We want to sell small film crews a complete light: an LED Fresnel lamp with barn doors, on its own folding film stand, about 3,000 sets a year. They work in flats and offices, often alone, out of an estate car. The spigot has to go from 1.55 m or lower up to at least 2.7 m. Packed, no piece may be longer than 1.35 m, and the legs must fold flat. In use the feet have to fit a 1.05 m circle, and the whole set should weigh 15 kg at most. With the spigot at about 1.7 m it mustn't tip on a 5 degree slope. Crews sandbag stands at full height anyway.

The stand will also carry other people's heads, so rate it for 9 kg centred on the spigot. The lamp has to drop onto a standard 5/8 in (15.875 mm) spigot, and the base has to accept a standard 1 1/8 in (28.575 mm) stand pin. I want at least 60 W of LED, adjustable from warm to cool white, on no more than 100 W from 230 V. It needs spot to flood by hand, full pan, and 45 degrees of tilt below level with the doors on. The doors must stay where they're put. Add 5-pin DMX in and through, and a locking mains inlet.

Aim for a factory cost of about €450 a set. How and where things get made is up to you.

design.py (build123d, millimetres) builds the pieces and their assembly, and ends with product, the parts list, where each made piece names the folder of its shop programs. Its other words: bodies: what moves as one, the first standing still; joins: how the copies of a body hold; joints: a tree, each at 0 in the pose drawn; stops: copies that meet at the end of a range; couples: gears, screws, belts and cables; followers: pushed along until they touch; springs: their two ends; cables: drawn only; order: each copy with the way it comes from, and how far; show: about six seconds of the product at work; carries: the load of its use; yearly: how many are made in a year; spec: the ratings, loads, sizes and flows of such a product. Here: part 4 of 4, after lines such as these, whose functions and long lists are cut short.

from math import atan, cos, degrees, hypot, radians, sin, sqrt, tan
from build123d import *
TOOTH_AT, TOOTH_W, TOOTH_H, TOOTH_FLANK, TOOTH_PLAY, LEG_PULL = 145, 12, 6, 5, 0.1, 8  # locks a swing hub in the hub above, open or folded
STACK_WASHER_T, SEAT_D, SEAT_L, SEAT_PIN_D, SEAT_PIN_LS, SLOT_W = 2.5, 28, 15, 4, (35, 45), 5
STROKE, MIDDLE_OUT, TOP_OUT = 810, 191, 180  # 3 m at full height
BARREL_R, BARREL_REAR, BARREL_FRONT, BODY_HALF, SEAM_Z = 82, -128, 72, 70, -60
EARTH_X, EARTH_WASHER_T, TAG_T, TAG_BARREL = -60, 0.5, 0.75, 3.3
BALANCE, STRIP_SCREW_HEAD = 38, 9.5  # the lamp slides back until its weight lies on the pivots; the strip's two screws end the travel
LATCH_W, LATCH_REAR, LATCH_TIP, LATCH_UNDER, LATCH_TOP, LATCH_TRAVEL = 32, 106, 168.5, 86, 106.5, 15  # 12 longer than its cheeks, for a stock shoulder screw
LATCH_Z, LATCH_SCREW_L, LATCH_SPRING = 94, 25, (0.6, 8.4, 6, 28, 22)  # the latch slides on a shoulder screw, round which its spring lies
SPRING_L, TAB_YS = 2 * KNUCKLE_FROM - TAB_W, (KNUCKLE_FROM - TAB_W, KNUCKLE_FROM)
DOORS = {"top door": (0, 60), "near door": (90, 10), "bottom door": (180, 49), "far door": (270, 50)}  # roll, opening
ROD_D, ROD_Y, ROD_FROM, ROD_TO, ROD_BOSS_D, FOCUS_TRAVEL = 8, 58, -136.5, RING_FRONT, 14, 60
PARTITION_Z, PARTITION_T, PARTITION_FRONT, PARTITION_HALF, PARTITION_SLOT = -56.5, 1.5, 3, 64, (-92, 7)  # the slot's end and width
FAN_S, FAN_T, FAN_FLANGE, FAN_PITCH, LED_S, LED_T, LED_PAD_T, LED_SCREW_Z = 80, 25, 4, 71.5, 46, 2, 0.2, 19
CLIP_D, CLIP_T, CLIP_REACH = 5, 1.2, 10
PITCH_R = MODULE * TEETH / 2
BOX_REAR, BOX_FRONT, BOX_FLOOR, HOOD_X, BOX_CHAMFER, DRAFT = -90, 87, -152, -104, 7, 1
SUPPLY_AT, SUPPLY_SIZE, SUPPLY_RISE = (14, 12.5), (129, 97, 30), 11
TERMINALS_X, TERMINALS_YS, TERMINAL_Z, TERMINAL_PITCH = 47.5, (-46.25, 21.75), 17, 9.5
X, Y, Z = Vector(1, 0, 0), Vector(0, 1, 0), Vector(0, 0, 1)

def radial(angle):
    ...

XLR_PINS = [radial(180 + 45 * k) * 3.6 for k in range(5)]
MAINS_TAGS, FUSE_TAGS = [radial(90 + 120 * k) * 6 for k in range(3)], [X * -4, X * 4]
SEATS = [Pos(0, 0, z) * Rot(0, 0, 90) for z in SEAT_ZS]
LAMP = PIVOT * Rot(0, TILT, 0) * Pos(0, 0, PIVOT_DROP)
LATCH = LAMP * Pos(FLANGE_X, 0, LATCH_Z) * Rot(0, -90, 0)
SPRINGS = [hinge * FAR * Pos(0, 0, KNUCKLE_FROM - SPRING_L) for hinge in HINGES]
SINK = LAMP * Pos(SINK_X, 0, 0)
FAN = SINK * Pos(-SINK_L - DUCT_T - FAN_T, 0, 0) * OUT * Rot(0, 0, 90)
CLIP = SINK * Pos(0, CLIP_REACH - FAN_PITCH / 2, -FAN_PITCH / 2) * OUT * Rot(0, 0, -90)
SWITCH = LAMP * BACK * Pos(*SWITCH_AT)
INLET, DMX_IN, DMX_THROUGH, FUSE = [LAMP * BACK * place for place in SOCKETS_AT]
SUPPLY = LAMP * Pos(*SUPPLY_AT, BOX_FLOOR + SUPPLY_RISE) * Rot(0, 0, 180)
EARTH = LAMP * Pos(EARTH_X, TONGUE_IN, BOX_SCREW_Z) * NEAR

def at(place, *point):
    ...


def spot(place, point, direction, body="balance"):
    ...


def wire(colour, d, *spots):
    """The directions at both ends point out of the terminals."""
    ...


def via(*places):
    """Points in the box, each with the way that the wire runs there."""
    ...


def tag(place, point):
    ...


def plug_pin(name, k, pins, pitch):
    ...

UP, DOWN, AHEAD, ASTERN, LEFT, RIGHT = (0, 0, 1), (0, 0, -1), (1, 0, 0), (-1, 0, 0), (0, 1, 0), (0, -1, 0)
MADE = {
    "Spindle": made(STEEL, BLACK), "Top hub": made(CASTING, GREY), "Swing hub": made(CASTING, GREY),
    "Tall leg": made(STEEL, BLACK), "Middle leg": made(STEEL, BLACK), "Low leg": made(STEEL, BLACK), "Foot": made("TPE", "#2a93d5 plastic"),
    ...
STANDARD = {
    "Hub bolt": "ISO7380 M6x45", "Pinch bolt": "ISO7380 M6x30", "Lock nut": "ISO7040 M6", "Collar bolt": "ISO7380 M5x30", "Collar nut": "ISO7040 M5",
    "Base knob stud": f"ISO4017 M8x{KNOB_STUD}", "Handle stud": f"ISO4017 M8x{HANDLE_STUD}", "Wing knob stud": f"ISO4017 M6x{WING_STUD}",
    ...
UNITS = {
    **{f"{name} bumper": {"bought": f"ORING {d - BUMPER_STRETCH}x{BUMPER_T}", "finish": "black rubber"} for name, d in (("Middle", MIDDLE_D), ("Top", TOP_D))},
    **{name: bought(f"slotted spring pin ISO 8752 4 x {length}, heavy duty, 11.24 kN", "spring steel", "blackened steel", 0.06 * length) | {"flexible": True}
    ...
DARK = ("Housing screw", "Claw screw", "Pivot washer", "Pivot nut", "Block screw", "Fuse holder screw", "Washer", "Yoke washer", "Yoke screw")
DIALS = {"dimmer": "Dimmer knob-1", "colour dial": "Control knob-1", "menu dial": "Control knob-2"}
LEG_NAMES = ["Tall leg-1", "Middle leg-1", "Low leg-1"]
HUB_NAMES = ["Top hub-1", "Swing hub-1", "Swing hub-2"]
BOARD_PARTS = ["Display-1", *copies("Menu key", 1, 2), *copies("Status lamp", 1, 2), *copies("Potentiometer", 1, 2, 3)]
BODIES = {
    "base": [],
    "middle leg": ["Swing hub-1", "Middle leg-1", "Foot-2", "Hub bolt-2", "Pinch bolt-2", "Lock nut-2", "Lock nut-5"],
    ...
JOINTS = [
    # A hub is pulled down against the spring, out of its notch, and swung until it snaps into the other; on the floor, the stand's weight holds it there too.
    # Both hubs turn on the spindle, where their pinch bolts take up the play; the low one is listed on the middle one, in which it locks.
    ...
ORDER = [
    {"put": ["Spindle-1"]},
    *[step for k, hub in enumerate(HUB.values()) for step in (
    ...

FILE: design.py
# The supply's seven terminals are L, N, PE, -V, -V, +V, +V; of each pair the second is wired
TERMINAL = {name: spot(SUPPLY, (SUPPLY_SIZE[0] / 2 - 2, TERMINALS_YS[0] + 5.5 + TERMINAL_PITCH * k, TERMINAL_Z), AHEAD) for k, name in enumerate(("L", "N", "PE", None, "-", None, "+"))}
SWITCH_TABS = [spot(SWITCH, (0, y, -22), DOWN) for y in (-3.5, 3.5)]
EARTH_EYE = spot(EARTH, (17, 0, EARTH_WASHER_T + TAG_BARREL / 2), AHEAD)
SLEEVED = 3.2  # live and neutral have a second insulation, which also covers their tags

# Each lead lies in a slack loop, with bends of about three diameters or more, so that it is wired before the supply is strapped down.
# The leads to the barrel and the carriage are connected with the box held below its place. Those of the LED reach to the flood stop, but not to the pinion
CABLES = [
    wire("brown", SLEEVED, tag(INLET, MAINS_TAGS[0]), *via(((-33, 35, -85), (4, -1, 0)), ((-41, -21, -110), (-2, -4, -1))), tag(FUSE, FUSE_TAGS[1])),
    wire("brown", SLEEVED, tag(FUSE, FUSE_TAGS[0]), *via(((-49, 0, -104), (-1, 4, 2))), SWITCH_TABS[1]),
    wire("brown", SLEEVED, SWITCH_TABS[0], *via(((-46, 32, -81), (-1, -4, 1)), ((-63, 15, -91), (-2, 0, -3))), TERMINAL["L"]),
    wire("blue", SLEEVED, tag(INLET, MAINS_TAGS[2]), *via(((-51, 35, -129), (0, -4, -1)), ((-58, 17, -109), UP), ((-63, 37, -96), (-1, 4, -2)), ((-62, 44, -114), (2, 0, -3))), TERMINAL["N"]),
    wire("yellow green", 2.2, tag(INLET, MAINS_TAGS[1]), *via(((-51, 48, -134), (0, -1, -1)), ((-65, 28, -145), (-1, -3, 2)), ((-63, 24, -127), (2, 2, 3))), TERMINAL["PE"]),
    wire("yellow green", 2.2, TERMINAL["PE"], *via(((-61, 39, -113), (0, 1, 3)), ((0, 50, -95), (0, 1, 1))), EARTH_EYE),
    wire("red", 2.2, TERMINAL["+"], *via(((-52, -27, -83), (3, -3, -1))), plug_pin("supply", 0, 2, 3.96)),
    wire("black", 2.2, TERMINAL["-"], *via(((-41, -31, -75), (1, -1, -1))), plug_pin("supply", 1, 2, 3.96)),
    *[wire(colour, d, plug_pin(*pin), *via(((30 + k, -18 - 1.5 * k, -90), (2, 0, 1))), spot(CLIP, radial(72 * k).rotate(Axis.X, 90) * 1.5 + Z * (CLIP_D / 2 + CLIP_T), RIGHT, "carriage"),
           spot(SINK, (LED_T / 2, 3 * k - 21, -LED_S / 2), (1, -1, -2), "carriage"))
      for k, (colour, d, pin) in enumerate([("white", 1.8, ("led", 0, 3, 3.96)), ("red", 1.8, ("led", 1, 3, 3.96)), ("orange", 1.8, ("led", 2, 3, 3.96)),
                                            ("grey", 1.1, ("sensor", 0, 2, 2.5)), ("grey", 1.1, ("sensor", 1, 2, 2.5))])],
    *[wire(colour, 1.1, plug_pin("fan", k, 4, 2.5), *via(((-66, 1.2 * k - 36, -85), (-1, 0, 1)), ((-102, -18, -72 + 1.2 * k), LEFT)),
           spot(FAN, (1.2 * k - 1.8, PARTITION_Z - 6, 0.7), LEFT, "carriage"), spot(FAN, (1.2 * k - 1.8, -FAN_S / 2, 0.7), RIGHT, "carriage")) for k, colour in enumerate(("black", "yellow", "green", "blue"))],
    *[wire(colour, 1.2, *ends) for k, colour in enumerate(("black", "green", "white"))
      for ends in ((tag(DMX_IN, XLR_PINS[k]), tag(DMX_THROUGH, XLR_PINS[k])), (tag(DMX_THROUGH, XLR_PINS[k]), plug_pin("dmx", k, 3, 2.5)))],
]

product = {
    "name": "LED Fresnel studio lamp on a C-stand",
    "yearly": 3000,

    "pieces": {name: {"folder": name.lower().replace(" ", "_").replace("-", "_"), **piece} for name, piece in MADE.items()} | {name: {"bought": size, "finish": "blackened steel" if name in DARK else "zinc steel"} for name, size in STANDARD.items()} | UNITS,
    "bodies": BODIES,
    "joins": [
        ["Top hub-1", "Spindle-1", "clamp"], *[[f"{name} collar-1", held, "clamp"] for name, held in (("Lower", "Outer tube-1"), ("Upper", "Middle riser-1"))],
        ["Seat pin-1", "Spindle-1", "press"], ["Washer pin-1", "Sliding seat-1", "press"], *[[f"Foot-{n}", leg, "press"] for n, leg in enumerate(LEG_NAMES, 1)],
        ["Middle bumper-1", "Middle riser-1", "press"], ["Top bumper-1", "Top pin-1", "press"],
        *[[f"{name} warning label-1", f"{name} collar-1", "glue"] for name in ("Lower", "Upper")],
        ["Bottom pin-1", "Outer tube-1", "weld"], ["Top pin-1", "Top riser-1", "weld"],  # TIG
        *[[f"T-handle-{n}", f"Handle stud-{n}", "overmould"] for n in (1, 2)], *[[f"{knob} knob-1", f"{knob} knob stud-1", "overmould"] for knob in ("Base", "Wing")],
        *[pair for n in (1, 2) for pair in ([f"Guide rod-{n}", "Front ring-1", "glue"], [f"Guide bush-{n}", "Heat sink-1", "press"])],  # the rods with retaining compound
        ["Spring pin-1", "Pinion-1", "press"], ["Spring pin-1", "Focus shaft-1", "press"], ["Focus knob-1", "Focus shaft-1", "press"],
        *[[f"Felt pad-{n}", f"Claw-{n}", "glue"] for n in (1, 2, 3)], ["Mains switch-1", "Electronics box-1", "snap"],
        ["Display window-1", "Electronics box-1", "glue"], *[[f"Clinch nut-{n}", "Supply strap-1", "press"] for n in (1, 2)],
        *[[f"Hinge pin-{n}", "Door frame-1", "crimp"] for n in (1, 2, 3, 4)],  # the curls are squeezed shut once the pins are in; they are drawn and bent as shut
        *[[part, "Control board-1", "solder"] for part in BOARD_PARTS], *[[knob, f"Potentiometer shaft-{n}", "press"] for n, knob in enumerate(DIALS.values(), 1)],
    ],
    "joints": JOINTS,
    "stops": [{"joint": name, "at": end, "between": pair} for name, end, pair in (
        ("middle leg.slide", 0, HUB_NAMES[:2]), ("low leg.slide", 0, HUB_NAMES[1:]),
        ("spring seat", 0, ["Washer pin-1", "Stack washer-1"]), ("spring seat", -LEG_PULL, ["Washer pin-1", "Spindle-1"]),
        ("column.slide", 0, ["Bottom pin-1", "Top hub-1"]),
        ("middle riser.slide", -MIDDLE_OUT, ["Middle bumper-1", "Lower collar-1"]), ("middle riser.slide", STROKE - MIDDLE_OUT, ["Middle guide shell-1", "Lower collar-1"]),
        ("top riser.slide", -TOP_OUT, ["Top bumper-1", "Upper collar-1"]), ("top riser.slide", STROKE - TOP_OUT, ["Top guide shell-1", "Upper collar-1"]),
        ("carriage", FOCUS_TRAVEL / 2, ["Heat sink-1", "Front ring-1"]), ("carriage", -FOCUS_TRAVEL / 2, ["Fan duct-1", "Set collar-1"]),
        ("balance", 0, ["Rail screw-1", "Pivot block-1"]), ("balance", BALANCE, ["Rail screw-2", "Pivot block-1"]), ("door frame.slide", 0, ["Door frame-1", "Claw-2"]),
        ("latch", 0, ["Latch-1", "Lens barrel-1"]), ("latch", LATCH_TRAVEL, ["Latch-1", "Latch screw, thread lock-1"]))],
    "couples": [{"follows": "carriage", "drive": "focus", "ratio": radians(PITCH_R), "between": ["Rack-1", "Pinion-1"]}],
    "followers": [{"joint": "spring seat", "between": ["Washer pin-1", "Stack washer-1"], "toward": 1}],
    "springs": [{"copy": f"Hinge spring-{n}", "from": ["door frame", at(place, 0, 0, 0)], "to": [door, at(place, 0, 0, SPRING_L)]} for n, (door, place) in enumerate(zip(DOORS, SPRINGS), 1)]
    + [{"copy": "Leg spring-1", "from": ["base", at(SEATS[0], 0, 0, SEAT_L / 2)], "to": ["spring seat", at(SEATS[1], 0, 0, -SEAT_L / 2)]},
       {"copy": "Latch spring-1", "from": ["balance", at(LATCH, 0, 0, LATCH_SCREW_L)], "to": ["latch", at(LATCH, 0, 0, LATCH_SCREW_L - LATCH_SPRING[4])]}],
    "cables": CABLES,
    "order": ORDER,
    "show": [
        {"move": {"upper lock": 180}, "seconds": 0.5}, {"move": {"top riser.slide": 430}, "seconds": 1.2}, {"move": {"upper lock": 0, "pan lock": 180, "tilt lock": 90}, "seconds": 0.5},
        {"move": {"switch": 20}, "seconds": 0.3}, {"light": True, "seconds": 0.5}, {"move": {"pan": -80, "tilt": 15, "dimmer": 120, "fan": 1080}, "seconds": 1.5},
        {"move": {"focus": 110, "top door": -25, "far door": -40, "fan": 2160}, "seconds": 1.5},
    ],
    "carries": [{"on": ["Top pin-1"], "newtons": 100}],
    "spec": {"volts": 230, "watts": 90, "grams": 11200, "size": [None, None, 2150],
             "work": [{"drive": "focus", "by": "hand", "out": "carriage", "travel": FOCUS_TRAVEL, "newtons": 10}],
             "flows": [{"of": "air", "bar": 0, "in": at(LAMP, BOX_REAR + 20, 0, BOX_FLOOR + 12), "out": at(LAMP, BARREL_REAR + 15, 0, 30)}]},
}
